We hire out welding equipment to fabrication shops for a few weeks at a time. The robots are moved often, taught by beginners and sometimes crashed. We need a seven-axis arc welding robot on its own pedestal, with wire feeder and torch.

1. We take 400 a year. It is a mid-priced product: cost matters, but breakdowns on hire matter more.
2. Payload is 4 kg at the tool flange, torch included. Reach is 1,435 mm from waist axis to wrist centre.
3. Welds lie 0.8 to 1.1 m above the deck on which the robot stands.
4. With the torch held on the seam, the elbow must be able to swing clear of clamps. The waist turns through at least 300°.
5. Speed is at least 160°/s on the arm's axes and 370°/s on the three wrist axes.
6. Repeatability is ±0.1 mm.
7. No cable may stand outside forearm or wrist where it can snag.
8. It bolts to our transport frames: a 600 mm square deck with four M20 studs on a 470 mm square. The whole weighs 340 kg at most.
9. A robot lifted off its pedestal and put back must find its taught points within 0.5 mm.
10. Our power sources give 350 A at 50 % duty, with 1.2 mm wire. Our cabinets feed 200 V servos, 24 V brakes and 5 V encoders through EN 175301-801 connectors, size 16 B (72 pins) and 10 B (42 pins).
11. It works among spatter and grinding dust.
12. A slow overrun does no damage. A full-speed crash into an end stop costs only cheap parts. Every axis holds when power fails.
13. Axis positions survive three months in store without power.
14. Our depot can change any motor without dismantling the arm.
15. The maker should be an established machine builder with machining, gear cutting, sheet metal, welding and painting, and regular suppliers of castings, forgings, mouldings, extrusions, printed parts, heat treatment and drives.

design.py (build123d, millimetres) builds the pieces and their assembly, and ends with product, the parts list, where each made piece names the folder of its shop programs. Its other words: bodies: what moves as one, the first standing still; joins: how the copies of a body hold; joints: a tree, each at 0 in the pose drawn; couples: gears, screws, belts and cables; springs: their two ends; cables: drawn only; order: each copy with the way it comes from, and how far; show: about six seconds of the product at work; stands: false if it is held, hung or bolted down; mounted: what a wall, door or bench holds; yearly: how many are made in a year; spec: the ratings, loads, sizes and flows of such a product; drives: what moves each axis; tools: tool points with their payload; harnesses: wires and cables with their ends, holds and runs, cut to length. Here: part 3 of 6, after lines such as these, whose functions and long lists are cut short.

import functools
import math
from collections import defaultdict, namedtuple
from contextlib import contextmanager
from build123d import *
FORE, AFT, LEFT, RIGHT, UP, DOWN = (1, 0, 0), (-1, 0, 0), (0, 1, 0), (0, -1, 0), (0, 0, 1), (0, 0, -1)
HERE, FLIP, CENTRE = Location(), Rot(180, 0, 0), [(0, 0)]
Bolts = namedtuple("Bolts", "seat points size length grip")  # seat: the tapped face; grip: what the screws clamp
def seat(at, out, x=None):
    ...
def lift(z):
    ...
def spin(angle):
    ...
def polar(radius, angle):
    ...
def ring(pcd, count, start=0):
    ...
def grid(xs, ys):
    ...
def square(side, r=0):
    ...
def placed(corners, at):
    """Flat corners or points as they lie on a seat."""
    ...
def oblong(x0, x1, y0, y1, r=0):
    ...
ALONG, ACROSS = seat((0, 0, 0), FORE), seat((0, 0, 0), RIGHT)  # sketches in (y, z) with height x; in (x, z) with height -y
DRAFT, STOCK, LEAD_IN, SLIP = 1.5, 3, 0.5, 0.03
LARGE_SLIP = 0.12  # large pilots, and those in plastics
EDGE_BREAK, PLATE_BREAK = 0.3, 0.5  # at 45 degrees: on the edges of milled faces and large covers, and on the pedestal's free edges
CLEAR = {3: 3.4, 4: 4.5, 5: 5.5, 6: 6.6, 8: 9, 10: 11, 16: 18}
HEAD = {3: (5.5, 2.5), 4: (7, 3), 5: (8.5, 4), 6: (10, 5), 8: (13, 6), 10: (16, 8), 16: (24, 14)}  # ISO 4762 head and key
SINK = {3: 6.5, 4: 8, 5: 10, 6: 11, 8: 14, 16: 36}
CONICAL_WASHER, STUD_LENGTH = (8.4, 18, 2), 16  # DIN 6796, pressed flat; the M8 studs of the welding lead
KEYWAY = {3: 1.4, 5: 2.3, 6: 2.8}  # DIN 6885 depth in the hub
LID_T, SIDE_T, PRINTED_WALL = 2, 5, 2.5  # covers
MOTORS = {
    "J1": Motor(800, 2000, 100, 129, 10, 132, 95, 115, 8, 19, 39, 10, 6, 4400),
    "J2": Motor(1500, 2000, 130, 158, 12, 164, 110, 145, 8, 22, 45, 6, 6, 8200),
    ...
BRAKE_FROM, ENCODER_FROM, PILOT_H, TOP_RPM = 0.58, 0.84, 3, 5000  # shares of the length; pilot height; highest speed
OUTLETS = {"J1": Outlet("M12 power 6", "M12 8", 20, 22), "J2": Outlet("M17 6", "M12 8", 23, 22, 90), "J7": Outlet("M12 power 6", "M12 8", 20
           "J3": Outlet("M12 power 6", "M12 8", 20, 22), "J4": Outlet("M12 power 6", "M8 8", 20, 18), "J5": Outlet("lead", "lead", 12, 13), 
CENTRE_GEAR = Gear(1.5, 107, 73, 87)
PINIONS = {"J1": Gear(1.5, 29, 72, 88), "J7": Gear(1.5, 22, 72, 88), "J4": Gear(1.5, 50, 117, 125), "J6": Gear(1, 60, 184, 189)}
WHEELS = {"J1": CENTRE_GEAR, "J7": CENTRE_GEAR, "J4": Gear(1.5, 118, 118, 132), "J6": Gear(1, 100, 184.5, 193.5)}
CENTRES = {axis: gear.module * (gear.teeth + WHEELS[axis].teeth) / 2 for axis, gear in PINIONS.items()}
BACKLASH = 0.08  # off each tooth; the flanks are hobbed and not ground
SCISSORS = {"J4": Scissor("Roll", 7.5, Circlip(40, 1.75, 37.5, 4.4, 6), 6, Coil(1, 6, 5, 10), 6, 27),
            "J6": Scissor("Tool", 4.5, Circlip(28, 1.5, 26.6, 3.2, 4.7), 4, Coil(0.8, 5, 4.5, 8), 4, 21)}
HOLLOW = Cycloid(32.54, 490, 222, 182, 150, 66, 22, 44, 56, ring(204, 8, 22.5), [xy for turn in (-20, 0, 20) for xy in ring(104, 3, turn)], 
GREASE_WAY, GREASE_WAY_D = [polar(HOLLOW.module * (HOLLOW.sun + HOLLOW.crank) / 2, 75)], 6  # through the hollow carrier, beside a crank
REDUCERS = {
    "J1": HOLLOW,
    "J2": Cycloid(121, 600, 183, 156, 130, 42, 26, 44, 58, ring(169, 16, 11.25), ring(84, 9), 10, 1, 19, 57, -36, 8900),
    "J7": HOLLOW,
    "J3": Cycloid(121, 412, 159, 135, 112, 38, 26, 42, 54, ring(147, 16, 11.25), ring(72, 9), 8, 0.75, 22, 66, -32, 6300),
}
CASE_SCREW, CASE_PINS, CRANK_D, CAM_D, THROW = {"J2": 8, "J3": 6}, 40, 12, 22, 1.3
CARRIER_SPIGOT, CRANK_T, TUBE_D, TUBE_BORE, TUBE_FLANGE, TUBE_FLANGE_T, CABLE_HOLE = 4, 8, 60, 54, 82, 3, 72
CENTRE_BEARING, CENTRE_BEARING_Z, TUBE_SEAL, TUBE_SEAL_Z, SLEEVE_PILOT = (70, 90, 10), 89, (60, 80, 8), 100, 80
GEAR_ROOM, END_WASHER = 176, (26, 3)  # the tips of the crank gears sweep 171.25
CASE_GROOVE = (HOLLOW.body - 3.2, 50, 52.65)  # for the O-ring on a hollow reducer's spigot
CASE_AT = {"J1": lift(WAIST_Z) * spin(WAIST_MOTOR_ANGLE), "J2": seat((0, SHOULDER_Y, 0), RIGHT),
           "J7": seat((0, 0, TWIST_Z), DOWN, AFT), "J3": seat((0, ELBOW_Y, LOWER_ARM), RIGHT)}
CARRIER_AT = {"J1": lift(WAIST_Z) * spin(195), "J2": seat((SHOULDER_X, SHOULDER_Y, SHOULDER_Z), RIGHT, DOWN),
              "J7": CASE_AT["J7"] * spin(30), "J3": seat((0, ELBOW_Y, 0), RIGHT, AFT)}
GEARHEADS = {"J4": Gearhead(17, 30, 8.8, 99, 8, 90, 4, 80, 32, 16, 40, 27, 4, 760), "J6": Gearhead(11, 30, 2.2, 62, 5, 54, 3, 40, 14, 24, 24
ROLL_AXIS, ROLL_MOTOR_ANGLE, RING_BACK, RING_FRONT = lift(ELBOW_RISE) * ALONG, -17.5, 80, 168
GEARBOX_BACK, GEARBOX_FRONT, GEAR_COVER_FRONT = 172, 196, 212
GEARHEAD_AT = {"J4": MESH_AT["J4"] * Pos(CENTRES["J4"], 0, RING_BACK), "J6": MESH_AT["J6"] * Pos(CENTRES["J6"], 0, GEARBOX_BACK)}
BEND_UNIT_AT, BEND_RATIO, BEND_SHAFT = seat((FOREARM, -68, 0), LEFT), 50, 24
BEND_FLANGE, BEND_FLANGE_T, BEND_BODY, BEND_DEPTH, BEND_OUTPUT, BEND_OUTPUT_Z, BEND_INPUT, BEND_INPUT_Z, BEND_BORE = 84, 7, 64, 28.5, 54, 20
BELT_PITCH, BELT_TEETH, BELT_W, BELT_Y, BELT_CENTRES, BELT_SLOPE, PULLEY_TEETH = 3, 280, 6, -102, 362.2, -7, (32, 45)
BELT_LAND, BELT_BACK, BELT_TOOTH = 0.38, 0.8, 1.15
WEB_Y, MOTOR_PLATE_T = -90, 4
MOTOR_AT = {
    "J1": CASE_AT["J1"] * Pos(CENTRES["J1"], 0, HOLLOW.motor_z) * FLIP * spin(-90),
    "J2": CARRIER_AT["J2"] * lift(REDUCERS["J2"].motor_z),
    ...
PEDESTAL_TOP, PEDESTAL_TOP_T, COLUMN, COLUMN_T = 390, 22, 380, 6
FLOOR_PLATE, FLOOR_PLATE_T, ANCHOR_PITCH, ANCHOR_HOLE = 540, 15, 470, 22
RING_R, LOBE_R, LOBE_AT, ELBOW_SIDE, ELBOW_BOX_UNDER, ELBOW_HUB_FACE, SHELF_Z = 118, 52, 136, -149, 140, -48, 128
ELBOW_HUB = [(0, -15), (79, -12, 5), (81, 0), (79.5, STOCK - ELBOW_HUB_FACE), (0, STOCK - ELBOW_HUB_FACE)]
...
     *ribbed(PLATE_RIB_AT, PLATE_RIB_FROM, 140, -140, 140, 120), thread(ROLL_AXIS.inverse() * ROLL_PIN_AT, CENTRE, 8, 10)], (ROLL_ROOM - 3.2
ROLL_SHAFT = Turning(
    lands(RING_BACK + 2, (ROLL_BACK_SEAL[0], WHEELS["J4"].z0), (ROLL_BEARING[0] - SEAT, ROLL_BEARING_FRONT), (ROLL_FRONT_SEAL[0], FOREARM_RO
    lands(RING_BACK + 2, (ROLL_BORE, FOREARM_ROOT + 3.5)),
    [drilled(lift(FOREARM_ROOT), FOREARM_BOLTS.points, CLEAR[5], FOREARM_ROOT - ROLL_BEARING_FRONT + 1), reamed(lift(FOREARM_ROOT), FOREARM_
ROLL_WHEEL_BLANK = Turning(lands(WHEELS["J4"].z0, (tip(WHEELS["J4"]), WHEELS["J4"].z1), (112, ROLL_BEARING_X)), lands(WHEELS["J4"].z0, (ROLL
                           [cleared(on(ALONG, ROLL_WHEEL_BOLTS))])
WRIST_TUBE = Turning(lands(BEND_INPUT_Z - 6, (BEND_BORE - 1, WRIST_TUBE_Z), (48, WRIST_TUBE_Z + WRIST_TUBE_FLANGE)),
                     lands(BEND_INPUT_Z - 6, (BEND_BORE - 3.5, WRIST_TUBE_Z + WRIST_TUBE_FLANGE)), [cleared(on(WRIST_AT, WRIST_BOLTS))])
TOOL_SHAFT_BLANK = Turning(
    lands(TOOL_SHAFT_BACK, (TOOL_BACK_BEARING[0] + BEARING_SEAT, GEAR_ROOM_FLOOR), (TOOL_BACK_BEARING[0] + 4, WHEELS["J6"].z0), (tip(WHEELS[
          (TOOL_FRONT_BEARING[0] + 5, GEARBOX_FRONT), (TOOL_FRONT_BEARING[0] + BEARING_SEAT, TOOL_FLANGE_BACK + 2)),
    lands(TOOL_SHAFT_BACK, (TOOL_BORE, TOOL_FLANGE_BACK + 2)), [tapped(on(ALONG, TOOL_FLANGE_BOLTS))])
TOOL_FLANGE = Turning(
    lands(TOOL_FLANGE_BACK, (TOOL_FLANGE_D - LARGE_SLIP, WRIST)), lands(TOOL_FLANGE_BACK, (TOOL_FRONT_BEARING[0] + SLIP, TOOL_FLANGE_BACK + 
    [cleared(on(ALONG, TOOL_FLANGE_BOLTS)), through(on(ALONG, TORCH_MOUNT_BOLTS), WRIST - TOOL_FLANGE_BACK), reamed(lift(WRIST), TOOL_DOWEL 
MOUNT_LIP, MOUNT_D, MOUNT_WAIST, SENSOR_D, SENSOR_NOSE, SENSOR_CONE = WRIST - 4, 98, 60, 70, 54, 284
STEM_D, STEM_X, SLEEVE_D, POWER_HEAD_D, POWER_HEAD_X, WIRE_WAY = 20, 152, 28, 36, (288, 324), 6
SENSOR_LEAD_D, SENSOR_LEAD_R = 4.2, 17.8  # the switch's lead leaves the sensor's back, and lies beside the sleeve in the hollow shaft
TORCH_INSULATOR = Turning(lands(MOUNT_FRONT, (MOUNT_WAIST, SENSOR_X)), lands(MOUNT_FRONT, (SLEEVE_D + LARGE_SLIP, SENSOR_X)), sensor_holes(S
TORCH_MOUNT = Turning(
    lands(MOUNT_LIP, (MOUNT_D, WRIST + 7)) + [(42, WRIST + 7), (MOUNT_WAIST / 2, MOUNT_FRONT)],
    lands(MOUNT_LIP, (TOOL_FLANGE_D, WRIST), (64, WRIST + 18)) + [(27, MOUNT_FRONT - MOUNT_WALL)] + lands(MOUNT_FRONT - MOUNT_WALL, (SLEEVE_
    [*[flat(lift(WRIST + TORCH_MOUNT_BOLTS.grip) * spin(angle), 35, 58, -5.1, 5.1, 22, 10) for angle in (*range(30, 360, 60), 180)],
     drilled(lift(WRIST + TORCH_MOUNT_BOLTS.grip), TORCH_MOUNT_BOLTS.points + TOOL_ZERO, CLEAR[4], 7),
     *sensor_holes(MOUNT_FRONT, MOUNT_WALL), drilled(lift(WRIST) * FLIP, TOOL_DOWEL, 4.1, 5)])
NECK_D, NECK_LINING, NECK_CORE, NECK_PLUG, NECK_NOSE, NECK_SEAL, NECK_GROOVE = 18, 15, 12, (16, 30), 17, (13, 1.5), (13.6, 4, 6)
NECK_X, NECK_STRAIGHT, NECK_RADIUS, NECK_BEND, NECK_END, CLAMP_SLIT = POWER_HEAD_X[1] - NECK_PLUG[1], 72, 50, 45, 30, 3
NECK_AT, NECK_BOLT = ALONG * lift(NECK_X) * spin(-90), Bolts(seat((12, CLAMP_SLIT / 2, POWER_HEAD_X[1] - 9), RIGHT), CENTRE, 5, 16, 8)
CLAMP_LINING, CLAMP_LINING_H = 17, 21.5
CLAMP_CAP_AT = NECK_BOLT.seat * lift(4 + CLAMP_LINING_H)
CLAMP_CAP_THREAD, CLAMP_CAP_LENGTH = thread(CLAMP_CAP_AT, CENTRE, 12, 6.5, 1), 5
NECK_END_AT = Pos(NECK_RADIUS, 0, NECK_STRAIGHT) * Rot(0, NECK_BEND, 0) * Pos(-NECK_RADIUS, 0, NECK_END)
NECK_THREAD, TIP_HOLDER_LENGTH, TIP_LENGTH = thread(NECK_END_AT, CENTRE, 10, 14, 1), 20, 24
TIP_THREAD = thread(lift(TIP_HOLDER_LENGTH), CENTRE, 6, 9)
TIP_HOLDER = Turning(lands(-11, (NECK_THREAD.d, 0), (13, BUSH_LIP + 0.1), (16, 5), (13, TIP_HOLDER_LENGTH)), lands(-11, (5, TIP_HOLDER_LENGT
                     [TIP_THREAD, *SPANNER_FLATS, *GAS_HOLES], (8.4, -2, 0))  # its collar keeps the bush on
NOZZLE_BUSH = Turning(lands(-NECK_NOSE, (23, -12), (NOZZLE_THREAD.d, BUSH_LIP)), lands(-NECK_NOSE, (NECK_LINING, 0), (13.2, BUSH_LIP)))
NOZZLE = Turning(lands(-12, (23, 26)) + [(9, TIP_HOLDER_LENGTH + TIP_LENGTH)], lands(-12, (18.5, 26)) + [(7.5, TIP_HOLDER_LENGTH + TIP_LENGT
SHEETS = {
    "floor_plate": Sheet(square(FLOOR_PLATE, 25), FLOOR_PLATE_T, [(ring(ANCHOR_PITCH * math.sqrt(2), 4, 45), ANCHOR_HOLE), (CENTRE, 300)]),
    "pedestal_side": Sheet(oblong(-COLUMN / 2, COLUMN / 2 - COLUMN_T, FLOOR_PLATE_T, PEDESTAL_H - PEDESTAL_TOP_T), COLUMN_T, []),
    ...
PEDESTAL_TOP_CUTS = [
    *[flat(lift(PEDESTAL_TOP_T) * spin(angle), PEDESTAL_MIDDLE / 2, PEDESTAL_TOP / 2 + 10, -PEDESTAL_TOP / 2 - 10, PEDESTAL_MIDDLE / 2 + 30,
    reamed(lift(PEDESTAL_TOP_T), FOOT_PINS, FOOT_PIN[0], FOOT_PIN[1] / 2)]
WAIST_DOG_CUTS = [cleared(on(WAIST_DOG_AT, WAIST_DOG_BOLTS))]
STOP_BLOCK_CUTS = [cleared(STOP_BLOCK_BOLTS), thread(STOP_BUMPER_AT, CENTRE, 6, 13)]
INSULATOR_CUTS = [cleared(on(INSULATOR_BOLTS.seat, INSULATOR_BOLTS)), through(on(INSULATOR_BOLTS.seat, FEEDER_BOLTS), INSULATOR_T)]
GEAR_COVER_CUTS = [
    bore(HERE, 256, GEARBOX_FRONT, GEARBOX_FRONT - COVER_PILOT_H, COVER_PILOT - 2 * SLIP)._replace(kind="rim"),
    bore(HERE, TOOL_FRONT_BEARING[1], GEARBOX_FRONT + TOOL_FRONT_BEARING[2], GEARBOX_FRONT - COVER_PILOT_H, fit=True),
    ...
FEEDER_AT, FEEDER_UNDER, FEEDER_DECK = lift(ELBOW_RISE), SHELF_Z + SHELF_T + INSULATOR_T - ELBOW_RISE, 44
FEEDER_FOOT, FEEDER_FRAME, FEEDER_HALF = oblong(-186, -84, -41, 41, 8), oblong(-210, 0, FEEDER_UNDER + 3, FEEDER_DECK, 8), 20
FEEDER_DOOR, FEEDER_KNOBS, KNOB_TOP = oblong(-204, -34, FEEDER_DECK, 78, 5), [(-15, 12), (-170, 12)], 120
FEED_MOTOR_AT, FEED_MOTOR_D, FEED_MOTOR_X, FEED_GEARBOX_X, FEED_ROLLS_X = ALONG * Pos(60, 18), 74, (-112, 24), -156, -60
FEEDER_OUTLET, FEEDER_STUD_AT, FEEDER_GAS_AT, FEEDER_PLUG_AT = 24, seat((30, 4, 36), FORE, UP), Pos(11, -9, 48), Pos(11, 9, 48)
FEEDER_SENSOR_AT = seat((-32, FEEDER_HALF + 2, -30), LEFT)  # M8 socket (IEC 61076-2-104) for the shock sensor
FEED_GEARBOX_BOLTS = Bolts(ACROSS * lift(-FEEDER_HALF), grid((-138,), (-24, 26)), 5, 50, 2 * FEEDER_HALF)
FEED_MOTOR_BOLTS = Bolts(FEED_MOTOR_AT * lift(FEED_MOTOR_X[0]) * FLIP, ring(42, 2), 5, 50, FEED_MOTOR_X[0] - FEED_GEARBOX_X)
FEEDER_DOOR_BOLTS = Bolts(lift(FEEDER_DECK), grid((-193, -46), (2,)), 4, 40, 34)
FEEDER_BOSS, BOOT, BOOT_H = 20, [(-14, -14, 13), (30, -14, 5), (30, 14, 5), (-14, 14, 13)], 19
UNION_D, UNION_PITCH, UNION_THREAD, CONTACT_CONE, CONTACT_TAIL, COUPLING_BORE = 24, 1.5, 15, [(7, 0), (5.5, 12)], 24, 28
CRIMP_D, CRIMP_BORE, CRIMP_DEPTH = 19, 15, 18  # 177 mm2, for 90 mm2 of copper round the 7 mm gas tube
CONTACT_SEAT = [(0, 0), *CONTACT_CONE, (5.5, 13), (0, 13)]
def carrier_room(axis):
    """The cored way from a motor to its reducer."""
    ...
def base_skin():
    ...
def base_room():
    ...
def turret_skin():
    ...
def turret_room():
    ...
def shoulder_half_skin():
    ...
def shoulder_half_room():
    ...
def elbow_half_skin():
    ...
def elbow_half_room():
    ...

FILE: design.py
def elbow_housing_skin():
    lobe_y, lobe_z = polar(LOBE_AT, ROLL_MOTOR_ANGLE)
    lobe = [(20, lobe_z - LOBE_R - 14), (lobe_y + LOBE_R, lobe_z - LOBE_R + 2, LOBE_R - 2), (lobe_y + LOBE_R, lobe_z + LOBE_R, LOBE_R - 2), (20, lobe_z + LOBE_R + 10)]
    with BuildPart() as skin:
        with BuildSketch(Plane(ROLL_AXIS * lift(RING_BACK - STOCK))) as face:
            Circle(RING_R)
            add(Face(outline(lobe)))
            fillet([v for v in face.vertices() if abs(math.hypot(v.X, v.Y) - RING_R) < 0.01], 14)
        extrude(amount=RING_FRONT - RING_BACK + 2 * STOCK)
        fillet(skin.edges().group_by(Axis.X)[0] + skin.edges().group_by(Axis.X)[-1], 7)
        add(flowing(ELBOW_NECK, "y"))
        fillet(skin.edges(Select.NEW), 5)
        add(turned(ELBOW_HUB, ACROSS * spin(90)))
        add([drafted(ELBOW_STOP, 0, 24, ACROSS * lift(86)), drafted(ELBOW_BACK_STOP, 0, 104, ACROSS), drafted(ELBOW_BACK_WEB, 0, 43, ACROSS)])
        add([drafted(RING_PAD, -18, 18, ACROSS), drafted(RING_STEP, -28, 28, ACROSS), rod(18, -14, 2, CLIPS["neck"].seat)])
        add(drafted(ELBOW_BOX, 0, STOCK - ELBOW_SIDE, ACROSS) - prism([(-20, -98), (RING_BACK + 12, -98, 22), (RING_BACK + 12, 10), (-20, 10)], 100, 330))
    return skin.part


def elbow_housing_room():
    with BuildPart() as room:
        add(prism(ELBOW_BOX_ROOM, 106, 10 - ELBOW_SIDE, ACROSS))
        add(rod(2 * RING_R - 12, RING_BACK - STOCK, RING_FRONT, ROLL_AXIS), mode=Mode.SUBTRACT)
        add([rod(ROLL_ROOM - 2 * STOCK, ROLL_ROOM_FLOOR + STOCK, RING_FRONT + 14, ROLL_AXIS), rod(ROLL_BACK_SEAL[0], RING_BACK - 14, RING_FRONT, ROLL_AXIS)])
        add([rod(GEARHEADS["J4"].pilot - 10, -14, 56, GEARHEAD_AT["J4"]), carrier_room("J3")])
        add(prism(NECK_POCKET, -14, 60, ACROSS))
    return room.part


def forearm_skin():
    with BuildPart() as skin:
        add(prism(FOREARM_SIDE, -90, 155, ACROSS))
        add(prism(FOREARM_END, 200, 720, ALONG), mode=Mode.INTERSECT)
        scoop = zip((-90, *FOREARM_RAKE, 90), (FOREARM_CHIN, FOREARM_CHIN, FOREARM_SCOOP, FOREARM_SCOOP))
        add(Solid.make_loft([outline(corners).moved(lift(z)) for z, corners in scoop], True), mode=Mode.SUBTRACT)
        fillet(skin.edges(Select.NEW), 4)
        add(prism(oblong(200, 720, -100, 100), STOCK, 60, FOREARM_COVER_AT), mode=Mode.SUBTRACT)
        add(turned(FOREARM_NECK, ALONG * spin(180)))
        add([rod(BEND_FLANGE + 2 * STOCK, -10, 2, BEND_UNIT_AT), prism(FOREARM_LUG, -19, 2, FOREARM_PAD_AT)])
    return skin.part


def forearm_room():
    with BuildPart() as room:
        add(prism(BELT_ROOM, -BEAM_INSIDE + 9, 165, ACROSS))
        add([prism(oblong(230, 345, -90, 90), 70, 2 - WEB_Y, ACROSS), rod(2 * TIP_R, 0, -17, BEND_UNIT_AT)], mode=Mode.SUBTRACT)
        add([rod(13, -70, 50, FOREARM_COVER_AT * Pos(*point)) for point in FOREARM_COVER_BOLTS.points], mode=Mode.SUBTRACT)
        add([rod(14, -34, 2, CLIPS[name].seat) for name in FOREARM_CLIPS] + [rod(16, -20, 0, BUMPERS["J5"].seat)], mode=Mode.SUBTRACT)
        add([turned(FOREARM_THROAT, ALONG), prism(FOREARM_HOLLOW, 240, 310, ALONG), prism(FOREARM_MOUTH, 300, 380, ALONG)])
        add([rod(BEND_BODY - 2 * STOCK, -40, 12, BEND_UNIT_AT), prism(MOTOR_HATCH, -30, 10, MOTOR_AT["J5"]), prism(WEB_WINDOW, 60, 100, ACROSS)])
    return room.part


def gearbox_face():
    with BuildSketch() as face:
        Circle(GEARBOX_R)
        add(Face(outline(GEARBOX_LOBE)))
    return face.sketch


def wrist_body_skin():
    with BuildPart() as skin:
        extrude(gearbox_face().moved(ALONG * lift(GEARBOX_BACK - 2)), amount=GEARBOX_FRONT - GEARBOX_BACK + 2 + STOCK)
        chamfer(skin.edges().group_by(Axis.X)[0], 5)
        add([prism(WRIST_ARM, -WRIST_INSIDE - 2, 2 - WRIST_OUTSIDE, ACROSS), prism(GEARBOX_RIM, GEARBOX_BACK - 2 - GEARBOX_RIM_H, GEARBOX_BACK, ALONG)])
    return skin.part


def wrist_body_room():
    with BuildPart() as room:
        add([prism(WRIST_CHANNEL, 26, -WRIST_OUTSIDE - 10, ACROSS), rod(BEND_BODY - 2, 53, 84, ACROSS), rod(TOOL_BACK_BEARING[0], GEARBOX_BACK - 12, GEARBOX_FRONT + 12, ALONG)])
    return room.part


def removed(cut):
    """What a cutter takes away."""
    if cut.kind == "flat":
        return [prism(oblong(*cut.points, cut.d / 2), 0, cut.depth, cut.seat)]
    r, depth = cut.d / 2, cut.depth
    if cut.kind == "rim":
        profile = [(cut.more[0] / 2, 0), (r, 0), (r, depth), (cut.more[0] / 2, depth)]
    elif cut.kind == "bore" and cut.more[1]:
        profile = [(0, 0), (r, 0), (r, depth - LEAD_IN), (r + LEAD_IN, depth), (0, depth)]
    elif cut.kind in ("bore", "sink", "back"):
        profile = [(0, 0), (r, 0), (r, depth), (0, depth)]
    elif cut.kind == "hole":
        profile = [(0, 0), (r, 0), (r, -depth), (0, -depth - 0.36 * r)]
    else:
        core, further = (r - cut.more / 2, 2 * cut.more) if cut.kind == "tap" else (r - ream_stock(cut.d) / 2, 1)
        profile = [(0, 0), (r, 0), (r, -depth), (core, -depth), (core, -depth - further), (0, -depth - further - 0.36 * core)]
    return [turned(profile, cut.seat * Pos(*point)) for point in cut.points]


def machined(blank, cuts, room=None):
    with BuildPart() as piece:
        add(blank)
        if room:
            add(room, mode=Mode.SUBTRACT)
        for cut in cuts:
            add(removed(cut), mode=Mode.SUBTRACT)
    return piece.part


def make_base():
    return machined(base_skin(), BASE_CUTS, base_room())


def make_turret():
    return machined(turret_skin(), TURRET_CUTS, turret_room())


def make_shoulder_half():
    return machined(shoulder_half_skin(), SHOULDER_HALF_CUTS, shoulder_half_room())


def make_elbow_half():
    return machined(elbow_half_skin(), ELBOW_HALF_CUTS, elbow_half_room())


def make_elbow_housing():
    return machined(elbow_housing_skin(), ELBOW_HOUSING_CUTS, elbow_housing_room())


def make_forearm():
    return machined(forearm_skin(), FOREARM_CUTS, forearm_room())


def make_wrist_body():
    return machined(wrist_body_skin(), WRIST_BODY_CUTS, wrist_body_room())


# ================================================================ gears, shafts and other turned pieces
def section(turning):
    """The corners of half a turned piece, with a lead-in on each square outer edge."""
    points, corners = [Vector(*point) for point in turning.outside + turning.inside[::-1]], []
    for k, point in enumerate(points):
        back, ahead = points[k - 1] - point, points[(k + 1) % len(points)] - point
        size = min(LEAD_IN, 0.25 * back.length, 0.25 * ahead.length)
        is_edge = ahead.cross(back).Z > 0 and abs(ahead.dot(back)) < 1e-6
        corners += [point + back.normalized() * size, point + ahead.normalized() * size] if is_edge else [point]
    return [(corner.X, corner.Y) for corner in corners]


def teeth(gear):
    """The outline of a spur gear with 20 degree involute teeth."""
    pitch, pressure = gear.module * gear.teeth / 2, math.radians(20)
    base, root, top = pitch * math.cos(pressure), pitch - 1.25 * gear.module, tip(gear) / 2 + 0.1
    foot = max(base, root + 0.3 * gear.module)

    def half_tooth(radius):
        roll = math.acos(base / radius)
        return math.degrees((math.pi * gear.module / 2 - BACKLASH) / (2 * pitch) + math.tan(pressure) - pressure - math.tan(roll) + roll)

    edges, step, heel = [], 360 / gear.teeth, half_tooth(foot) + math.degrees(0.15 * gear.module / root)
    for angle in (k * step for k in range(gear.teeth)):
        rising, falling = ([polar(radius, angle + side * half_tooth(radius)) for radius in (foot, pitch, top)] for side in (-1, 1))
        edges += [Edge.make_line(polar(root, angle - heel), rising[0]), Edge.make_three_point_arc(*rising), Edge.make_line(rising[2], falling[2]),
                  Edge.make_three_point_arc(*falling[::-1]), Edge.make_line(falling[0], polar(root, angle + heel)),
                  Edge.make_line(polar(root, angle + heel), polar(root, angle + step - heel))]
    return Face(Wire(edges))


def keyway(m, z0, z1):
    return prism(oblong(0, m.shaft / 2 + KEYWAY[m.key], -m.key / 2, m.key / 2), z0, z1)


def turned_piece(turning, gear=None, keyed_to=None):
    with BuildPart() as piece:
        with BuildSketch(Plane.XZ):
            Polygon(*section(turning), align=None)
            if turning.groove:
                floor, z0, z1 = turning.groove
                add(Face(outline(oblong(floor / 2, floor / 2 + 2, z0, z1))), mode=Mode.SUBTRACT)
        revolve(axis=Axis.Z)
        for cut in turning.cuts:
            add(removed(cut), mode=Mode.SUBTRACT)
        if keyed_to:
            add(keyway(keyed_to, 0, gear.z1), mode=Mode.SUBTRACT)
        if gear:
            extrude(teeth(gear).moved(lift(gear.z0)), amount=50, both=True, mode=Mode.INTERSECT)
    return piece.part


@functools.cache
def make_centre_gear():
    return turned_piece(CENTRE_GEAR_BLANK, CENTRE_GEAR)


def make_waist_pinion():
    return turned_piece(motor_pinion_blank("J1"), motor_pinion_teeth("J1"), MOTORS["J1"])


def make_twist_pinion():
    return turned_piece(motor_pinion_blank("J7"), motor_pinion_teeth("J7"), MOTORS["J7"])


def make_roll_pinion():
    return turned_piece(flange_pinion_blank("J4"), PINIONS["J4"])


def make_tool_pinion():
    return turned_piece(flange_pinion_blank("J6"), PINIONS["J6"])


def make_scissor_gear(axis):
    return turned_piece(scissor_blank(axis), scissor_teeth(axis))


def make_scissor_spring(axis):
    coil = SCISSORS[axis].coil
    with BuildPart() as spring:
        add(rod(coil.outer, 0, coil.fitted))
        Hole(coil.outer / 2 - coil.wire)
    return spring.part


def make_circlip(c):
    with BuildPart() as circlip:
        with BuildSketch():
            Circle(c.groove / 2 + c.lug)
            Rectangle(c.groove, 2 * c.lug + 2, align=(Align.MIN, Align.CENTER), mode=Mode.INTERSECT)
            with Locations((-c.band / 4, 0)):
                Circle(c.groove / 2 + 0.75 * c.band)
            Circle(c.groove / 2, mode=Mode.SUBTRACT)
            Rectangle(c.groove, 2, align=(Align.MIN, Align.CENTER), mode=Mode.SUBTRACT)
            with Locations(*grid([(c.groove + c.lug) / 2], [side * (c.lug / 2 + 1) for side in (1, -1)])):  # for the pliers
                Circle(c.lug / 5, mode=Mode.SUBTRACT)
        extrude(amount=c.t)
    return circlip.part


def make_roll_wheel():
    return turned_piece(ROLL_WHEEL_BLANK, WHEELS["J4"])


def make_tool_shaft():
    return turned_piece(TOOL_SHAFT_BLANK, WHEELS["J6"])


def make_guard_tube():
    return turned_piece(GUARD_TUBE)


def make_end_washer():
    return turned_piece(END_WASHER_BLANK)


def make_roll_plate():
    return turned_piece(ROLL_PLATE)


def make_roll_shaft():
    return turned_piece(ROLL_SHAFT)


def make_wrist_tube():
    return turned_piece(WRIST_TUBE)


def make_tool_flange():
    return turned_piece(TOOL_FLANGE)


def gear_cover_face():
    with BuildSketch() as face:
        add(gearbox_face())
        fillet([v for v in face.vertices() if abs(math.hypot(v.X, v.Y) - GEARBOX_R) < 0.01 and v.Y < -1], 12)
    return face.sketch


def make_gear_cover():
    with BuildPart() as blank:
        extrude(gear_cover_face().moved(lift(GEARBOX_FRONT - COVER_PILOT_H)), amount=GEAR_COVER_FRONT - GEARBOX_FRONT + COVER_PILOT_H)
    return machined(blank.part, GEAR_COVER_CUTS)


# ================================================================ torch
def make_torch_mount():
    return turned_piece(TORCH_MOUNT)


def make_torch_insulator():
    return turned_piece(TORCH_INSULATOR)


def neck_tube(outside, inside, start, short):
    """A tube along the neck, from a height to short of its end."""
    with BuildPart() as tube:
        with BuildLine(Plane.XZ) as path:
            Line((0, start), (0, NECK_STRAIGHT))
            bend = CenterArc((NECK_RADIUS, NECK_STRAIGHT), NECK_RADIUS, 180, -NECK_BEND)
            Line(bend @ 1, bend @ 1 + (bend % 1) * (NECK_END - short))
        with BuildSketch(Plane.XY.offset(start)):
            Circle(outside / 2)
            Circle(inside / 2, mode=Mode.SUBTRACT)
        sweep(path=path.line)
    return tube.part


def make_torch_neck():
    d, length = NECK_PLUG
    with BuildPart() as neck:
        add(turned_piece(Turning(lands(0, (d - SEAT, length)), lands(0, (WIRE_WAY, length)), groove=NECK_GROOVE)))
        add([neck_tube(NECK_CORE, WIRE_WAY, length, NECK_NOSE), rod(NECK_LINING, -NECK_NOSE, 0, NECK_END_AT)])
        add(rod(CLAMP_SLIT - SLIP, d / 2 - 1, d / 2 + 3, seat((0, 0, length - 3), LEFT)))  # key
        add([rod(WIRE_WAY, -NECK_NOSE, 0, NECK_END_AT), rod(NECK_THREAD.d, -NECK_THREAD.depth, 0, NECK_END_AT)], mode=Mode.SUBTRACT)
    return neck.part


def make_neck_insulation():
    with BuildPart() as insulation:
        add(neck_tube(NECK_LINING, NECK_CORE, NECK_PLUG[1] + 3, NECK_NOSE + 2))
        add([turned(oblong(NECK_CORE / 2, NECK_D / 2, 0, 3), lift(NECK_PLUG[1])), turned(oblong(NECK_CORE / 2, NECK_D / 2, -2, 0), NECK_END_AT * lift(-NECK_NOSE))])
    return insulation.part


def make_neck_jacket():
    return neck_tube(NECK_D, NECK_LINING, NECK_PLUG[1] + 3, NECK_NOSE + 2)


def make_tip_holder():
    return turned_piece(TIP_HOLDER)


def make_nozzle_bush():
    return turned_piece(NOZZLE_BUSH)


def make_nozzle():
    return turned_piece(NOZZLE)


# ================================================================ plates, covers and brackets
def sheet_piece(name):
    sheet = SHEETS[name]
    with BuildPart() as piece:
        with BuildSketch():
            add(Face(outline(sheet.corners)))
            for window in sheet.windows:
                add(Face(outline(window)), mode=Mode.SUBTRACT)
            for points, d in (*sheet.holes, *sheet.taps):
                with Locations(*points):
                    Circle(d / 2, mode=Mode.SUBTRACT)
        extrude(amount=sheet.t, dir=UP)
    return piece.part


def broken_rim(plate, *heights):
    """The outlines of the faces at these heights are ground off."""
    with BuildPart() as piece:
        add(plate)
        faces = [face for face in piece.faces().filter_by(Axis.Z) if round(face.center().Z, 3) in heights]
        chamfer([edge for face in faces for edge in face.outer_wire().edges()], PLATE_BREAK)
    return piece.part

def make_floor_plate():
    return broken_rim(sheet_piece("floor_plate"), FLOOR_PLATE_T)


def make_pedestal_side():
    """Three edges are welded; the fourth is the column's corner."""
    with BuildPart() as side:
        add(sheet_piece("pedestal_side"))
        chamfer(side.edges().group_by(Axis.Z)[-1].sort_by(Axis.X)[0], PLATE_BREAK)
    return side.part


def make_pedestal_top():
    return broken_rim(machined(sheet_piece("pedestal_top"), PEDESTAL_TOP_CUTS), 0, PEDESTAL_TOP_T)


def make_base_floor():
    return sheet_piece("base_floor")


def make_rear_panel():
    return sheet_piece("rear_panel")


def make_battery_lid():
    return sheet_piece("battery_lid")


def make_turret_lid():
    return sheet_piece("turret_lid")


def make_turret_cover():
    return sheet_piece("turret_cover")


def make_shoulder_cover():
    return sheet_piece("shoulder_cover")


def make_twist_cover():
    return sheet_piece("twist_cover")


def make_hood_lid():
    return sheet_piece("hood_lid")


def make_slope_lid():
    return sheet_piece("slope_lid")


def make_elbow_cover():
    return sheet_piece("elbow_cover")


def make_forearm_cover():
    return sheet_piece("forearm_cover")


def make_motor_plate():
    return sheet_piece("motor_plate")


def make_feeder_shelf():
    return sheet_piece("feeder_shelf")


def make_feeder_insulator():
    return machined(prism(INSULATOR, 0, INSULATOR_T), INSULATOR_CUTS)


def make_stop_strut():
    return sheet_piece("stop_strut")


def make_waist_dog():
    return machined(sheet_piece("waist_dog"), WAIST_DOG_CUTS)


def make_bearing_shim():
    return sheet_piece("bearing_shim")


def make_stop_block():
    return machined(prism(STOP_BLOCK, 0, STOP_BLOCK_H), STOP_BLOCK_CUTS)


def make_hose_bracket():
    t, bolts = BRACKET_T, BRACKET_BOLTS["turret"]
    with BuildPart() as bracket:
        with BuildSketch(Plane.XZ):
            add(Face(outline([(-BRACKET_FOOT, 0), (t, 0, BRACKET_R + t), (t, BRACKET_LEG), (0, BRACKET_LEG), (0, t, BRACKET_R), (-BRACKET_FOOT, t)])))
        extrude(amount=BRACKET_W / 2, both=True)
        fillet(bracket.edges().filter_by(Axis.X).group_by(Axis.Z)[-1] + bracket.edges().filter_by(Axis.Z).group_by(Axis.X)[0], t)
        with Locations(*bolts.points):
            Hole(CLEAR[bolts.size] / 2)
        with Locations(*[seat((t, 0, z), FORE) for z in BRACKET_HOLES]):
            Hole(clip_bolt("arm hose").size / 2, t)
    return bracket.part


def make_motor_cap():
    with BuildPart() as cap:
        add(prism(MOTOR_CAP, 0, MOTOR_CAP_H))
        fillet(cap.edges().group_by(Axis.Z)[-1], 6)
        with BuildSketch():
            with Locations(*MOTOR_CAP_BOLTS.points):
                SlotOverall(18, 14)
                Circle(CLEAR[MOTOR_CAP_BOLTS.size] / 2, mode=Mode.SUBTRACT)
        extrude(amount=MOTOR_CAP_BOLTS.grip)
        add(domed(inset(MOTOR_CAP, PRINTED_WALL), MOTOR_CAP_H - PRINTED_WALL, 6 - PRINTED_WALL), mode=Mode.SUBTRACT)
    return cap.part


def make_wrist_cover():
    bolts = WRIST_COVER_BOLTS
    with BuildPart() as cover:
        add(domed(WRIST_COVER, WRIST_COVER_H, 8))
        with BuildPart(mode=Mode.SUBTRACT):
            add(domed(inset(WRIST_COVER, PRINTED_WALL), WRIST_COVER_H - PRINTED_WALL, 8 - PRINTED_WALL))
            add([rod(SINK[bolts.size] + 2 * PRINTED_WALL, 0, WRIST_COVER_H, Pos(*point)) for point in bolts.points], mode=Mode.SUBTRACT)
        with Locations(*[(x, y, WRIST_COVER_H) for x, y in bolts.points]):
            CounterBoreHole(CLEAR[bolts.size] / 2, SINK[bolts.size] / 2, WRIST_COVER_H - bolts.grip)
    return cover.part


def make_motor_cover():
    length, bolts = MOTOR_COVER_X[1] - MOTOR_COVER_X[0], MOTOR_COVER_BOLTS
    with BuildPart() as cover:
        add(prism(MOTOR_COVER, 0, length))
        fillet(cover.edges().group_by(Axis.Z)[0], 3)
        add(prism(inset(MOTOR_COVER, PRINTED_WALL), bolts.grip, length), mode=Mode.SUBTRACT)
        for angle in range(45, 360, 90):  # ribs in the motor's flutes take a knock off the pillars
            add(prism(oblong(19.3, 50, -PRINTED_WALL / 2, PRINTED_WALL / 2), bolts.grip, length, Pos(0, -CENTRES["J6"]) * spin(angle)) & prism(inset(MOTOR_COVER, 1), 0, length))
        with Locations(*[(x, y, bolts.grip) for x, y in bolts.points]):
            Hole(CLEAR[bolts.size] / 2, bolts.grip)
        with Locations(seat((20, MOTOR_COVER[3][1], length - 7), LEFT)):  # vent
            Hole(2, PRINTED_WALL + 1)
    return cover.part


def make_battery_board():
    with BuildPart() as board:
        add(prism(BOARD, 0, BOARD_T))
        with Locations(*BOARD_BOLTS.points):
            Hole(BOARD_HOLE / 2)
        with Locations(*[(x + side * 6, side * 23.25) for x in CELL_X for side in (1, -1)]):  # the holders' pegs
            Hole(1.32)
    return board.part


# ================================================================ servo motors; the mounting face lies on z = 0 and the shaft points up
def motor_section(m):
    """The frame's section, fluted at the corners for the screws and their driver."""
    head = HEAD[m.screw][0]
    with BuildSketch() as frame:
        Rectangle(m.square, m.square)
        with Locations(*ring(m.pcd + 2 * head, 4, 45)):
            Circle(1.5 * head + 0.5, mode=Mode.SUBTRACT)
    return frame.sketch


def rotor_core(m, play=0):
    """Brake shaft, magnet drum and front journal."""
    drum = (-BRAKE_FROM * m.length + 8, -m.plate - 4)
    return turned([(0, 8 - m.length - play), *lands(8 - m.length - play, (m.shaft + play, drum[0] - play), (m.square / 2 + 5 * play, drum[1] + play),
                                                   (m.shaft + 6 + play, m.collar)), (0, m.collar)])


def shaft_cuts(m):
    return [thread(lift(m.reach), CENTRE, 5, 17)] if m.shaft > 10 else []


def motor_seal(m):
    """Bore and cord of the O-ring on the pilot."""
    return m.pilot - 2.5, 1.5


def make_stator(axis):
    m = MOTORS[axis]
    with BuildPart() as stator:
        extrude(motor_section(m), amount=-BRAKE_FROM * m.length)
        with BuildSketch(Plane.XY.offset(-m.plate - 3)):  # cooling ribs
            with PolarLocations(m.square / 2, 4):
                with GridLocations(1, m.square / 7, 1, 3):
                    Rectangle(m.square / 40, m.square / 25)
        extrude(amount=m.plate + 6 - BRAKE_FROM * m.length, mode=Mode.SUBTRACT)
        with BuildSketch():
            Rectangle(m.square, m.square)
            Circle(m.corners / 2, mode=Mode.INTERSECT)
            with Locations(*motor_bolts(axis).points):
                Circle(CLEAR[m.screw] / 2, mode=Mode.SUBTRACT)
        extrude(amount=-m.plate)
        add(rod(m.pilot - SLIP, 0, PILOT_H))
        chamfer(stator.edges().group_by(Axis.Z)[-1], 0.2)
        if axis in REDUCERS:
            add(turned(oblong(motor_seal(m)[0] / 2, m.pilot / 2, 0.6, 2.6)), mode=Mode.SUBTRACT)
        add(rotor_core(m, 0.1), mode=Mode.SUBTRACT)
    return stator.part


def make_rotor(axis):
    m = MOTORS[axis]
    with BuildPart() as rotor:
        add([rotor_core(m), rod(m.shaft - SEAT, 0, m.reach)])
        chamfer(rotor.edges().group_by(Axis.Z)[-1], LEAD_IN)
        with BuildSketch(Plane.YZ):  # the key that comes with the motor
            with Locations((0, (m.collar + m.reach) / 2)):
                SlotOverall(m.reach - m.collar - 4, m.key - SLIP, rotation=90)
        extrude(amount=m.shaft / 2 + KEYWAY[m.key] - 0.3)
        for cut in shaft_cuts(m):
            add(removed(cut), mode=Mode.SUBTRACT)
    return rotor.part


def motor_socket(axis, side):
    """The mouth of the power outlet (side 1) or the encoder outlet (side -1)."""
    m, outlet = MOTORS[axis], OUTLETS[axis]
    middle = Pos((m.square + outlet.height) / 2, 0, (outlet.apart if outlet.turn else 14) - ENCODER_FROM * m.length)
    return middle * Rot(outlet.turn, 0, 0) * Pos(0, side * outlet.apart / 2)


def make_brake(axis):
    m, outlet = MOTORS[axis], OUTLETS[axis]
    with BuildPart() as brake:
        extrude(motor_section(m).moved(lift(-BRAKE_FROM * m.length - 0.6)), amount=(BRAKE_FROM - ENCODER_FROM) * m.length + 0.6)
        add(rod(0.85 * m.square, -BRAKE_FROM * m.length, -ENCODER_FROM * m.length))
        add(prism(oblong(-outlet.height, outlet.height / 2, -0.8 * outlet.apart, 0.8 * outlet.apart, 2), -14, 0, motor_socket(axis, 0)))
        add([rod(outlet.height - 2, -14, 0, motor_socket(axis, side)) for side in (1, -1)])
        add(rotor_core(m, 0.1), mode=Mode.SUBTRACT)
    return brake.part


def make_encoder(axis):
    m = MOTORS[axis]
    with BuildPart() as encoder:
        with BuildSketch(Plane.XY.offset(-m.length)):
            Rectangle(m.square - 2, m.square - 2)
            Rectangle(m.pcd - HEAD[m.screw][0] - 1, m.pcd - HEAD[m.screw][0] - 1, rotation=45, mode=Mode.INTERSECT)
            fillet(vertices(), m.square / 6)
        extrude(amount=(1 - ENCODER_FROM) * m.length)
        fillet(encoder.edges().group_by(Axis.Z)[0], m.square / 16)
        add([rod(0.55 * m.square, -m.length, 1 - m.length), rotor_core(m, 0.1)], mode=Mode.SUBTRACT)
        add([rod(m.square / 14, -m.length, 3 - m.length, Pos(*point)) for point in ring(0.7 * m.square, 4, 45)], mode=Mode.SUBTRACT)
    return encoder.part


# ================================================================ reducers
def case_end(r):
    return r.length + 2 * (r is HOLLOW)


def case_seal(r):
    """Bore and cord of the O-ring on the case's spigot or end."""
    return (CASE_GROOVE[0], 2) if r is HOLLOW else (r.body - 11, 3)


def carrier_seal(r):
    return r.pilot - 14, 2


def case_cuts(axis):
    r, bolts = REDUCERS[axis], on(CASE_AT[axis], case_bolts(axis))
    return [cleared(bolts) if r is HOLLOW else thread(bolts.seat, bolts.points, bolts.size, r.flange_to - r.flange_from)]


def carrier_threads(axis):
    return [tapped(on(CARRIER_AT[axis], carrier_bolts(axis)))]


def crank_places(r):
    return [Pos(*point) for point in ring(r.module * (r.sun + r.crank), 3, 60)]


def crank_and_gear(r):
    """The gear fills its tip circle."""
    return [rod(CRANK_D, 9, r.length + CRANK_T + 2), rod(r.module * (r.crank + 2), case_end(r) + 1, r.length + CRANK_T + 1)]


def sun_root(r):
    return r.module * (r.sun - 2.5)


@functools.cache
def make_reducer_case(axis):
    r = REDUCERS[axis]
    start, end, groove = CARRIER_SPIGOT + 1, case_end(r), case_seal(r)[0] / 2
    with BuildPart() as case:
        add(turned_piece(Turning(lands(start, (r.body - LARGE_SLIP, r.flange_from), (r.flange, r.flange_to), (r.body - LARGE_SLIP, end)),
                                 lands(start, (r.pilot + 0.05, r.flange_from), (r.pilot - 12, r.flange_to), (r.pilot + 0.05, end)), case_cuts(axis), CASE_GROOVE if r is HOLLOW else None)))
        if r is not HOLLOW:
            add(turned(oblong(groove - 0.4, groove + 3.4, end - 1.4, end)), mode=Mode.SUBTRACT)
    return case.part


@functools.cache
def make_reducer_carrier(axis):
    """The carrier runs in the case on two angular ball bearings, and holds the three cranks with their spur gears."""
    r, groove = REDUCERS[axis], carrier_seal(REDUCERS[axis])[0] / 2
    recess = [(TUBE_FLANGE, TUBE_FLANGE_T)] if r is HOLLOW else []
    with BuildPart() as carrier:
        add(turned_piece(Turning(lands(0, (r.pilot - LARGE_SLIP, CARRIER_SPIGOT + 1), (r.pilot - 4, CARRIER_SPIGOT + 4), (r.pilot - SLIP, r.flange_from - 0.05),
                                       (r.pilot - 13, r.flange_to + 0.05), (r.pilot - SLIP, r.length)),
                                 lands(0, *recess, (r.bore, r.length)), carrier_threads(axis) + [drilled(FLIP, placed(GREASE_WAY, FLIP), GREASE_WAY_D, r.length)] * (r is HOLLOW))))
        add(turned(oblong(groove - 0.35, groove + 2.35, 0, 1.6)), mode=Mode.SUBTRACT)
        for at in crank_places(r):
            if r is HOLLOW:  # its cranks are drawn in one with it
                add([solid.moved(at) for solid in crank_and_gear(r)])
            else:
                add([rod(CRANK_D + 0.05, 8, r.length, at), rod(CAM_D + 2 * THROW + 0.2, r.flange_from + 0.9, r.flange_to - 0.9, at)], mode=Mode.SUBTRACT)
    return carrier.part


@functools.cache
def make_reducer_crank(axis):
    """Its two cams swing the cycloid discs, which are left out."""
    r = REDUCERS[axis]
    middle = (r.flange_from + r.flange_to) / 2
    with BuildPart() as crank:
        add(crank_and_gear(r))
        add([rod(CAM_D, r.flange_from + 1, middle, Pos(THROW, 0)), rod(CAM_D, middle, r.flange_to - 1, Pos(-THROW, 0))])
    return crank.part


SLEEVE_THREADS = [thread(CENTRE_GEAR_BOLTS.seat, CENTRE_GEAR_BOLTS.points, CENTRE_GEAR_BOLTS.size, 6)]


def make_input_sleeve():
    r, face = HOLLOW, CENTRE_GEAR.z0
    return turned_piece(Turning(lands(r.flange_to, (r.bore - 0.1, r.length + 0.1), (sun_root(r), face - 6), (116, face), (SLEEVE_PILOT - SLIP, face + SPIGOT)),
                                lands(r.flange_to, (TUBE_D + 2, face + SPIGOT)), SLEEVE_THREADS))


def draw_bolt(axis):
    return Bolts(MOTOR_AT[axis] * lift(MOTORS[axis].reach), CENTRE, 5, *((16, 1 + END_WASHER[1]) if REDUCERS[axis] is HOLLOW else (35, 21)))


def make_input_gear(axis):
    r, m = REDUCERS[axis], MOTORS[axis]
    end = r.length + CRANK_T + 1 - r.motor_z
    with BuildPart() as gear:
        add(turned_piece(Turning(lands(m.collar, (r.bore - 6, m.reach + 8), (sun_root(r), end)),
                                 lands(m.collar, (m.shaft, m.reach + 1), (CLEAR[5], m.reach + draw_bolt(axis).grip), (SINK[5], end)))))
        add(keyway(m, 0, m.reach), mode=Mode.SUBTRACT)
    return gear.part


def gearhead_cuts(axis):
    return [cleared(on(GEARHEAD_AT[axis], gearhead_bolts(axis))), tapped(on(GEARHEAD_AT[axis], motor_bolts(axis)))]


def output_threads(axis):
    return [tapped(on(GEARHEAD_AT[axis] * pinion_phase(axis), pinion_bolts(axis)))]


def make_gearhead_housing(axis):
    g, m = GEARHEADS[axis], MOTORS[axis]
    with BuildPart() as housing:
        add([rod(g.pilot - SLIP, 0, g.length - SPIGOT - 1), rod(g.flange, -g.plate, 0)])
        chamfer(housing.edges().group_by(Axis.Z)[-1], LEAD_IN)
        add(prism(square(m.square), -g.back, 0) & rod(m.corners, -g.back, 0))
        add([rod(m.pilot, -g.back, PILOT_H + 0.5 - g.back), rod(g.output + 0.05, -g.back, g.length), rod(g.output + 6.1, g.length - 9.05, g.length - 5.95)], mode=Mode.SUBTRACT)
    return machined(housing.part, gearhead_cuts(axis))


def make_gearhead_output(axis):
    g = GEARHEADS[axis]
    with BuildPart() as output:
        add([rod(g.output - SLIP, g.length - 12, g.length), rod(g.output + 6, g.length - 9, g.length - 6)])
        chamfer(output.edges().group_by(Axis.Z)[-1], LEAD_IN)
    return machined(output.part, output_threads(axis))


def make_wave_generator(axis):
    g, m = GEARHEADS[axis], MOTORS[axis]
    with BuildPart() as generator:
        add(rod(g.output - 3, m.collar, g.back + g.length - 12.1))
        add([rod(m.shaft, 0, m.reach + 1), keyway(m, 0, m.reach)], mode=Mode.SUBTRACT)
    return generator.part


BEND_OUTPUT_THREADS = [thread(lift(BEND_OUTPUT_Z), WRIST_BOLTS.points, 3, 4.5)]
BEND_INPUT_THREADS = [thread(lift(BEND_INPUT_Z) * FLIP, BEND_PULLEY_BOLTS.points, 3, 4.5)]


def make_bend_housing():
    return turned_piece(Turning(lands(-BEND_DEPTH, (BEND_BODY - SLIP, 0), (BEND_FLANGE, BEND_FLANGE_T), (BEND_BODY, BEND_OUTPUT_Z - 3)),
                                lands(-BEND_DEPTH, (BEND_SHAFT + 0.1, 2), (BEND_OUTPUT + 0.05, BEND_OUTPUT_Z - 3)), [cleared(on(BEND_UNIT_AT, BEND_UNIT_BOLTS))]))


def make_bend_output():
    return turned_piece(Turning(lands(2.1, (BEND_OUTPUT - SLIP, BEND_OUTPUT_Z)), lands(2.1, (BEND_SHAFT + 0.1, BEND_OUTPUT_Z)), BEND_OUTPUT_THREADS))


def make_bend_input():
    return turned_piece(Turning(lands(BEND_INPUT_Z, (BEND_INPUT - SLIP, -BEND_DEPTH - 0.1), (BEND_SHAFT, BEND_OUTPUT_Z + 1)),
                                lands(BEND_INPUT_Z, (BEND_BORE, BEND_OUTPUT_Z + 1)), BEND_INPUT_THREADS))


# ================================================================ belt drive; z = 0 is the middle of the belt, and z points to the cover
def pulley_d(count):
    return count * BELT_PITCH / math.pi - 2 * BELT_LAND


def pulley_rim(count):
    half = BELT_W / 2 + 0.3
    with BuildPart() as rim:
        with BuildSketch():
            Circle(pulley_d(count) / 2)
            with PolarLocations(pulley_d(count) / 2 - 0.3, count, 180 / count):
                Circle(BELT_TOOTH - 0.2, mode=Mode.SUBTRACT)
        extrude(amount=half, both=True)
        add([rod(pulley_d(count) + 4, side * half, side * (half + 0.7)) for side in (1, -1)])
    return rim.part


PULLEY_SCREW_AT = seat((-9, 0, 9), AFT)
PULLEY_THREADS = [thread(PULLEY_SCREW_AT * lift(1), CENTRE, 4, 7)]


def make_motor_pulley():
    m, face = MOTORS["J5"], BELT_Y - WEB_Y
    with BuildPart() as pulley:
        add([pulley_rim(PULLEY_TEETH[0]), rod(20, face + m.collar, face + m.reach)])
        add([rod(m.shaft, face, face + m.reach), keyway(m, face, face + m.reach)], mode=Mode.SUBTRACT)
    return machined(pulley.part, PULLEY_THREADS)


def make_wrist_pulley():
    web = BELT_W / 2 + 1 - BEND_PULLEY_BOLTS.grip
    with BuildPart() as pulley:
        add(pulley_rim(PULLEY_TEETH[1]))
        add(rod(BEND_INPUT, -BELT_W, web), mode=Mode.SUBTRACT)
        Hole(BEND_BORE / 2 + 0.25)
        with Locations(*BEND_PULLEY_BOLTS.points):
            Hole(CLEAR[BEND_PULLEY_BOLTS.size] / 2)
    return pulley.part


def make_timing_belt():
    small, large = (pulley_d(count) / 2 for count in PULLEY_TEETH)
    lean = math.degrees(math.asin((large - small) / BELT_CENTRES))

    def loop(over):
        a, b = [polar(small + over, angle) for angle in (90 + lean, 180, -90 - lean)], [Vector(BELT_CENTRES, 0) + polar(large + over, angle) for angle in (-90 - lean, 0, 90 + lean)]
        return Face(Wire([Edge.make_three_point_arc(*a), Edge.make_line(a[2], b[0]), Edge.make_three_point_arc(*b), Edge.make_line(b[2], a[0])]))

    with BuildPart() as belt:
        with BuildSketch():
            add(loop(BELT_LAND + BELT_BACK))
            add(loop(0), mode=Mode.SUBTRACT)
            for side in (1, -1):
                with Locations(*placed([(x, side * (small - BELT_TOOTH + 0.85)) for x in range(9, int(BELT_CENTRES) - 9, BELT_PITCH)], spin(side * lean))):
                    Circle(0.85)
        extrude(amount=BELT_W / 2, both=True)
    return belt.part


# ================================================================ bearings and seals
@functools.cache
def make_bearing_ring(size, inner):
    """The row of balls or rollers is drawn as a ridge on the inner ring."""
    bore, outside, width = size
    pitch, ball = (bore + outside) / 4, min(0.2 * width, (outside - bore) / 10)
    track = [(pitch, 0), (pitch, width / 2 - ball), (pitch + ball, width / 2), (pitch, width / 2 + ball), (pitch, width)]
    if inner:
        return turned_piece(Turning(track, lands(0, (bore, width))))
    return turned_piece(Turning(lands(0, (outside, width)), [(r + 0.05, z) for r, z in track]))


ROLLER_THREADS = [thread(lift(ROLL_BEARING[2]), FOREARM_BOLTS.points, 5, ROLL_BEARING[2])]


def make_roller_ring(inner):
    bolts = on(ROLL_AXIS * lift(ROLL_BEARING_X), ROLL_BEARING_BOLTS)
    return machined(make_bearing_ring(ROLL_BEARING, inner), ROLLER_THREADS if inner else [sunk(bolts, 6), cleared(bolts)])


def make_shaft_seal(size):
    """DIN 3760 A; the air side lies on z = 0."""
    shaft, outside, width = size
    shape = [(0.93, 0), (1, 0.1), (1, 0.9), (0.93, 1), (0.72, 1), (0.72, 0.28), (0.3, 0.28), (0.36, 0.88), (0.23, 0.95), (0, 0.72), (0.16, 0.28), (0.2, 0)]
    with BuildPart() as seal:
        with BuildSketch(Plane.XZ):
            Polygon(*[((shaft + across * (outside - shaft)) / 2, along * width) for across, along in shape], align=None)
        revolve(axis=Axis.Z)
    return seal.part


def make_o_ring(bore, cord):
    with BuildPart() as o_ring:
        Torus((bore + cord) / 2, cord / 2)
    return o_ring.part


# ================================================================ welding gear
SENSOR_THREADS, CLAMP_THREADS = [tapped(on(ALONG, SENSOR_BOLTS))], [tapped(NECK_BOLT)]
POWER_BODY = lands(STEM_X, (UNION_D, STEM_X + UNION_THREAD), (STEM_D, POWER_HEAD_X[0]), (POWER_HEAD_D, POWER_HEAD_X[1]))
SENSOR_SLEEVE = lands(STEM_X + UNION_THREAD, (SLEEVE_D, POWER_HEAD_X[0] - 3), (POWER_HEAD_D + 6, SENSOR_END))


def make_shock_sensor():
    """Its springs and switch are left out."""
    with BuildPart() as sensor:
        add(turned([(SLEEVE_D / 2, SENSOR_X), *lands(SENSOR_X, (MOUNT_WAIST, SENSOR_X + 3)), (SENSOR_D / 2, SENSOR_X + 12),
                    (SENSOR_D / 2, SENSOR_CONE), (SENSOR_NOSE / 2, SENSOR_END, 3), *SENSOR_SLEEVE[:0:-1]]))
        add(rod(CLAMP_LINING, -CLAMP_LINING_H, SENSOR_D, CLAMP_CAP_AT), mode=Mode.SUBTRACT)
    return machined(sensor.part, SENSOR_THREADS)


def make_sensor_sleeve():
    with BuildPart() as sleeve:
        add([turned([(0, STEM_X + UNION_THREAD), *SENSOR_SLEEVE, (0, SENSOR_END)]), rod(CLAMP_LINING, -CLAMP_LINING_H, 0, CLAMP_CAP_AT)])
        add(turned([(0, STEM_X), *POWER_BODY, *lands(POWER_HEAD_X[1], (NECK_D + 0.4, SENSOR_END)), (0, SENSOR_END)]), mode=Mode.SUBTRACT)
        add(prism(oblong(0, NECK_PLUG[0] / 2 + 4, -2, 2), POWER_HEAD_X[1], SENSOR_END), mode=Mode.SUBTRACT)  # lets the neck's key pass
    return machined(sleeve.part, [sunk(NECK_BOLT, SENSOR_D), CLAMP_CAP_THREAD])


def make_clamp_cap():
    with BuildPart() as cap:
        add(turned([(0, -CLAMP_CAP_LENGTH), *lands(-CLAMP_CAP_LENGTH, (CLAMP_CAP_THREAD.d, 0)), (CLAMP_LINING / 2 - 0.5, 0), (CLAMP_LINING / 2 - 0.5, 2.5, 1.5), (0, 2.5)]))
        add(hexagon(5, -1.5, 2.5), mode=Mode.SUBTRACT)
    return cap.part


def make_insulating_bush():
    b = SENSOR_BUSH
    with BuildPart() as bush:
        add([rod(b.outside, -b.length, 0), rod(b.flange, 0, b.flange_t)])
        Hole(b.bore / 2)
    return bush.part


def make_power_body():
    front, jaw = POWER_HEAD_X[1], POWER_HEAD_X[1] - 17
    with BuildPart() as body:
        add(turned([*POWER_BODY, (NECK_PLUG[0] / 2 + LEAD_IN, front), *lands(front - 1.5, (NECK_PLUG[0], NECK_X), (WIRE_WAY, STEM_X))]))
        add(turned(CONTACT_SEAT, lift(STEM_X)), mode=Mode.SUBTRACT)
        add([prism(oblong(0, POWER_HEAD_D, -CLAMP_SLIT / 2, CLAMP_SLIT / 2), jaw, front), prism(oblong(-6, POWER_HEAD_D, -POWER_HEAD_D, CLAMP_SLIT / 2), jaw - 1, jaw)], mode=Mode.SUBTRACT)
    return machined(body.part, [sunk(NECK_BOLT, SENSOR_D), drilled(NECK_BOLT.seat * lift(NECK_BOLT.grip), CENTRE, CLEAR[NECK_BOLT.size], NECK_BOLT.grip - 2), *CLAMP_THREADS])


def make_cable_contact():
    """The cone that carries current and gas, with its collar. The ropes are crimped in its barrel, round the spigot that carries the gas tube."""
    with BuildPart() as contact:
        add(turned([*lands(-CONTACT_TAIL, (CRIMP_D, -5), (UNION_D - 2, -1)), (CONTACT_CONE[0][0], -1), *CONTACT_CONE, *lands(CONTACT_CONE[1][1], (WIRE_WAY, -1), (WIRE_WAY - 1, -CONTACT_TAIL))]))
        add(turned(oblong(WIRE_WAY / 2 + 0.2, CRIMP_BORE / 2, -CONTACT_TAIL, CRIMP_DEPTH - CONTACT_TAIL)), mode=Mode.SUBTRACT)
    return contact.part


def make_coupling(outside, lead_slot=False, relief=0):
    """An insulated union nut that draws the cone home, and covers the crimp."""
    grip, back = max(corner[0] for corner in outside), outside[0][1]
    with BuildPart() as coupling:
        add(turned([*outside, *lands(UNION_THREAD, (UNION_D, -5), (CRIMP_D + 0.2, -9), (COUPLING_BORE, back))]))
        add([rod(6, 0, UNION_THREAD - 3, Pos(*point)) for point in ring(2 * grip + 4, 12, 15)], mode=Mode.SUBTRACT)
        if relief:
            add(rod(SLEEVE_D + 0.4, UNION_THREAD - relief, UNION_THREAD), mode=Mode.SUBTRACT)
        if lead_slot:  # the shock sensor's lead is pressed into its grip
            add([rod(SENSOR_LEAD_D + 0.2, back, UNION_THREAD, Pos(SENSOR_LEAD_R, 0)), prism(oblong(SENSOR_LEAD_R, grip, -1.7, 1.7), back, UNION_THREAD)], mode=Mode.SUBTRACT)
    return coupling.part


def make_terminal_boot():
    """It grips the stud's boss, and covers nut and lug."""
    with BuildPart() as boot:
        add(domed(BOOT, BOOT_H + 7, 4).moved(lift(-7)))
        add([prism(oblong(-12, 60, -12, 12, 11), -4, BOOT_H - 2), rod(FEEDER_BOSS, -7, 0), prism(oblong(0, 60, -8, 8), -7, 0)], mode=Mode.SUBTRACT)
    return boot.part


def make_contact_tip():
    with BuildPart() as contact:
        add(turned([(0.65, -5), (1.6, -7), *lands(-7, (TIP_THREAD.d, 0), (8, TIP_LENGTH - 8)), (2.2, TIP_LENGTH), (0.65, TIP_LENGTH)]))
    return contact.part


FEED_MOTOR_THREADS, FEED_GEARBOX_THREADS = [tapped(on(FEED_MOTOR_AT, FEED_MOTOR_BOLTS))], [tapped(on(FEED_MOTOR_AT, FEED_GEARBOX_BOLTS))]


def make_feeder_frame():
    with BuildPart() as frame:
        add(prism(FEEDER_FRAME, -FEEDER_HALF, FEEDER_HALF, ACROSS))
        fillet(frame.faces().filter_by(Axis.Y).edges(), 3)
        add(prism(FEEDER_FOOT, FEEDER_UNDER, FEEDER_UNDER + FEEDER_BOLTS.grip))
        add([rod(35, -4, FEEDER_OUTLET - UNION_THREAD - 1, ALONG), rod(UNION_D, 0, FEEDER_OUTLET, ALONG), rod(18, FEEDER_FRAME[0][0] - 22, -4, ALONG)])  # torch socket and wire inlet
        add([rod(FEEDER_BOSS, -10, 0, FEEDER_STUD_AT), rod(8, 0, STUD_LENGTH, FEEDER_STUD_AT), rod(11, -4, 0, FEEDER_SENSOR_AT)])
        add(prism(oblong(-6, 22, 3 - FEEDER_HALF, FEEDER_HALF - 3, 4), 21, FEEDER_GAS_AT.position.Z))  # valve block
        add([pressure_knob().moved(Pos(*point)) for point in FEEDER_KNOBS])
        add([rod(3, FEEDER_FRAME[0][0] - 22, 0, ALONG), rod(WIRE_WAY, FEED_ROLLS_X, FEEDER_OUTLET, ALONG), turned(CONTACT_SEAT, ALONG * lift(FEEDER_OUTLET) * FLIP)], mode=Mode.SUBTRACT)
    return machined(frame.part, [cleared(on(FEEDER_AT, FEEDER_BOLTS)), cleared(FEED_GEARBOX_BOLTS), tapped(FEEDER_DOOR_BOLTS)])


def make_feeder_door():
    with BuildPart() as door:
        add(prism(FEEDER_DOOR, -FEEDER_HALF, FEEDER_HALF - 4, ACROSS))
        fillet(door.faces().filter_by(Axis.Y).edges(), 3)
        add(prism(inset(FEEDER_DOOR, 3), 3 - FEEDER_HALF, FEEDER_HALF - 7, lift(-4) * ACROSS), mode=Mode.SUBTRACT)
        add(rod(25, 40, KNOB_TOP, Pos(*FEEDER_KNOBS[1])), mode=Mode.SUBTRACT)
        add([rod(9, 0, FEEDER_DOOR_BOLTS.grip - 1, FEEDER_DOOR_BOLTS.seat * Pos(*point)) for point in FEEDER_DOOR_BOLTS.points])
    return machined(door.part, [cleared(FEEDER_DOOR_BOLTS)])


def pressure_knob():
    with BuildPart() as knob:
        add(turned([(0, FEEDER_DECK), *lands(FEEDER_DECK, (9, 66), (18, 88), (24, KNOB_TOP), (8, KNOB_TOP + 4)), (0, KNOB_TOP + 4)]))
        add([rod(4, 92, KNOB_TOP, Pos(*point)) for point in ring(26, 10, 18)], mode=Mode.SUBTRACT)
    return knob.part


def make_feed_motor():
    back, front = FEED_MOTOR_X
    with BuildPart() as motor:
        add(turned([(0, back), *lands(back, (FEED_MOTOR_D, front - 30), (FEED_MOTOR_D - 2, front - 28)), (FEED_MOTOR_D / 2, front - 28), (FEED_MOTOR_D / 2, front, 8), (0, front)]))
    return machined(motor.part, FEED_MOTOR_THREADS)
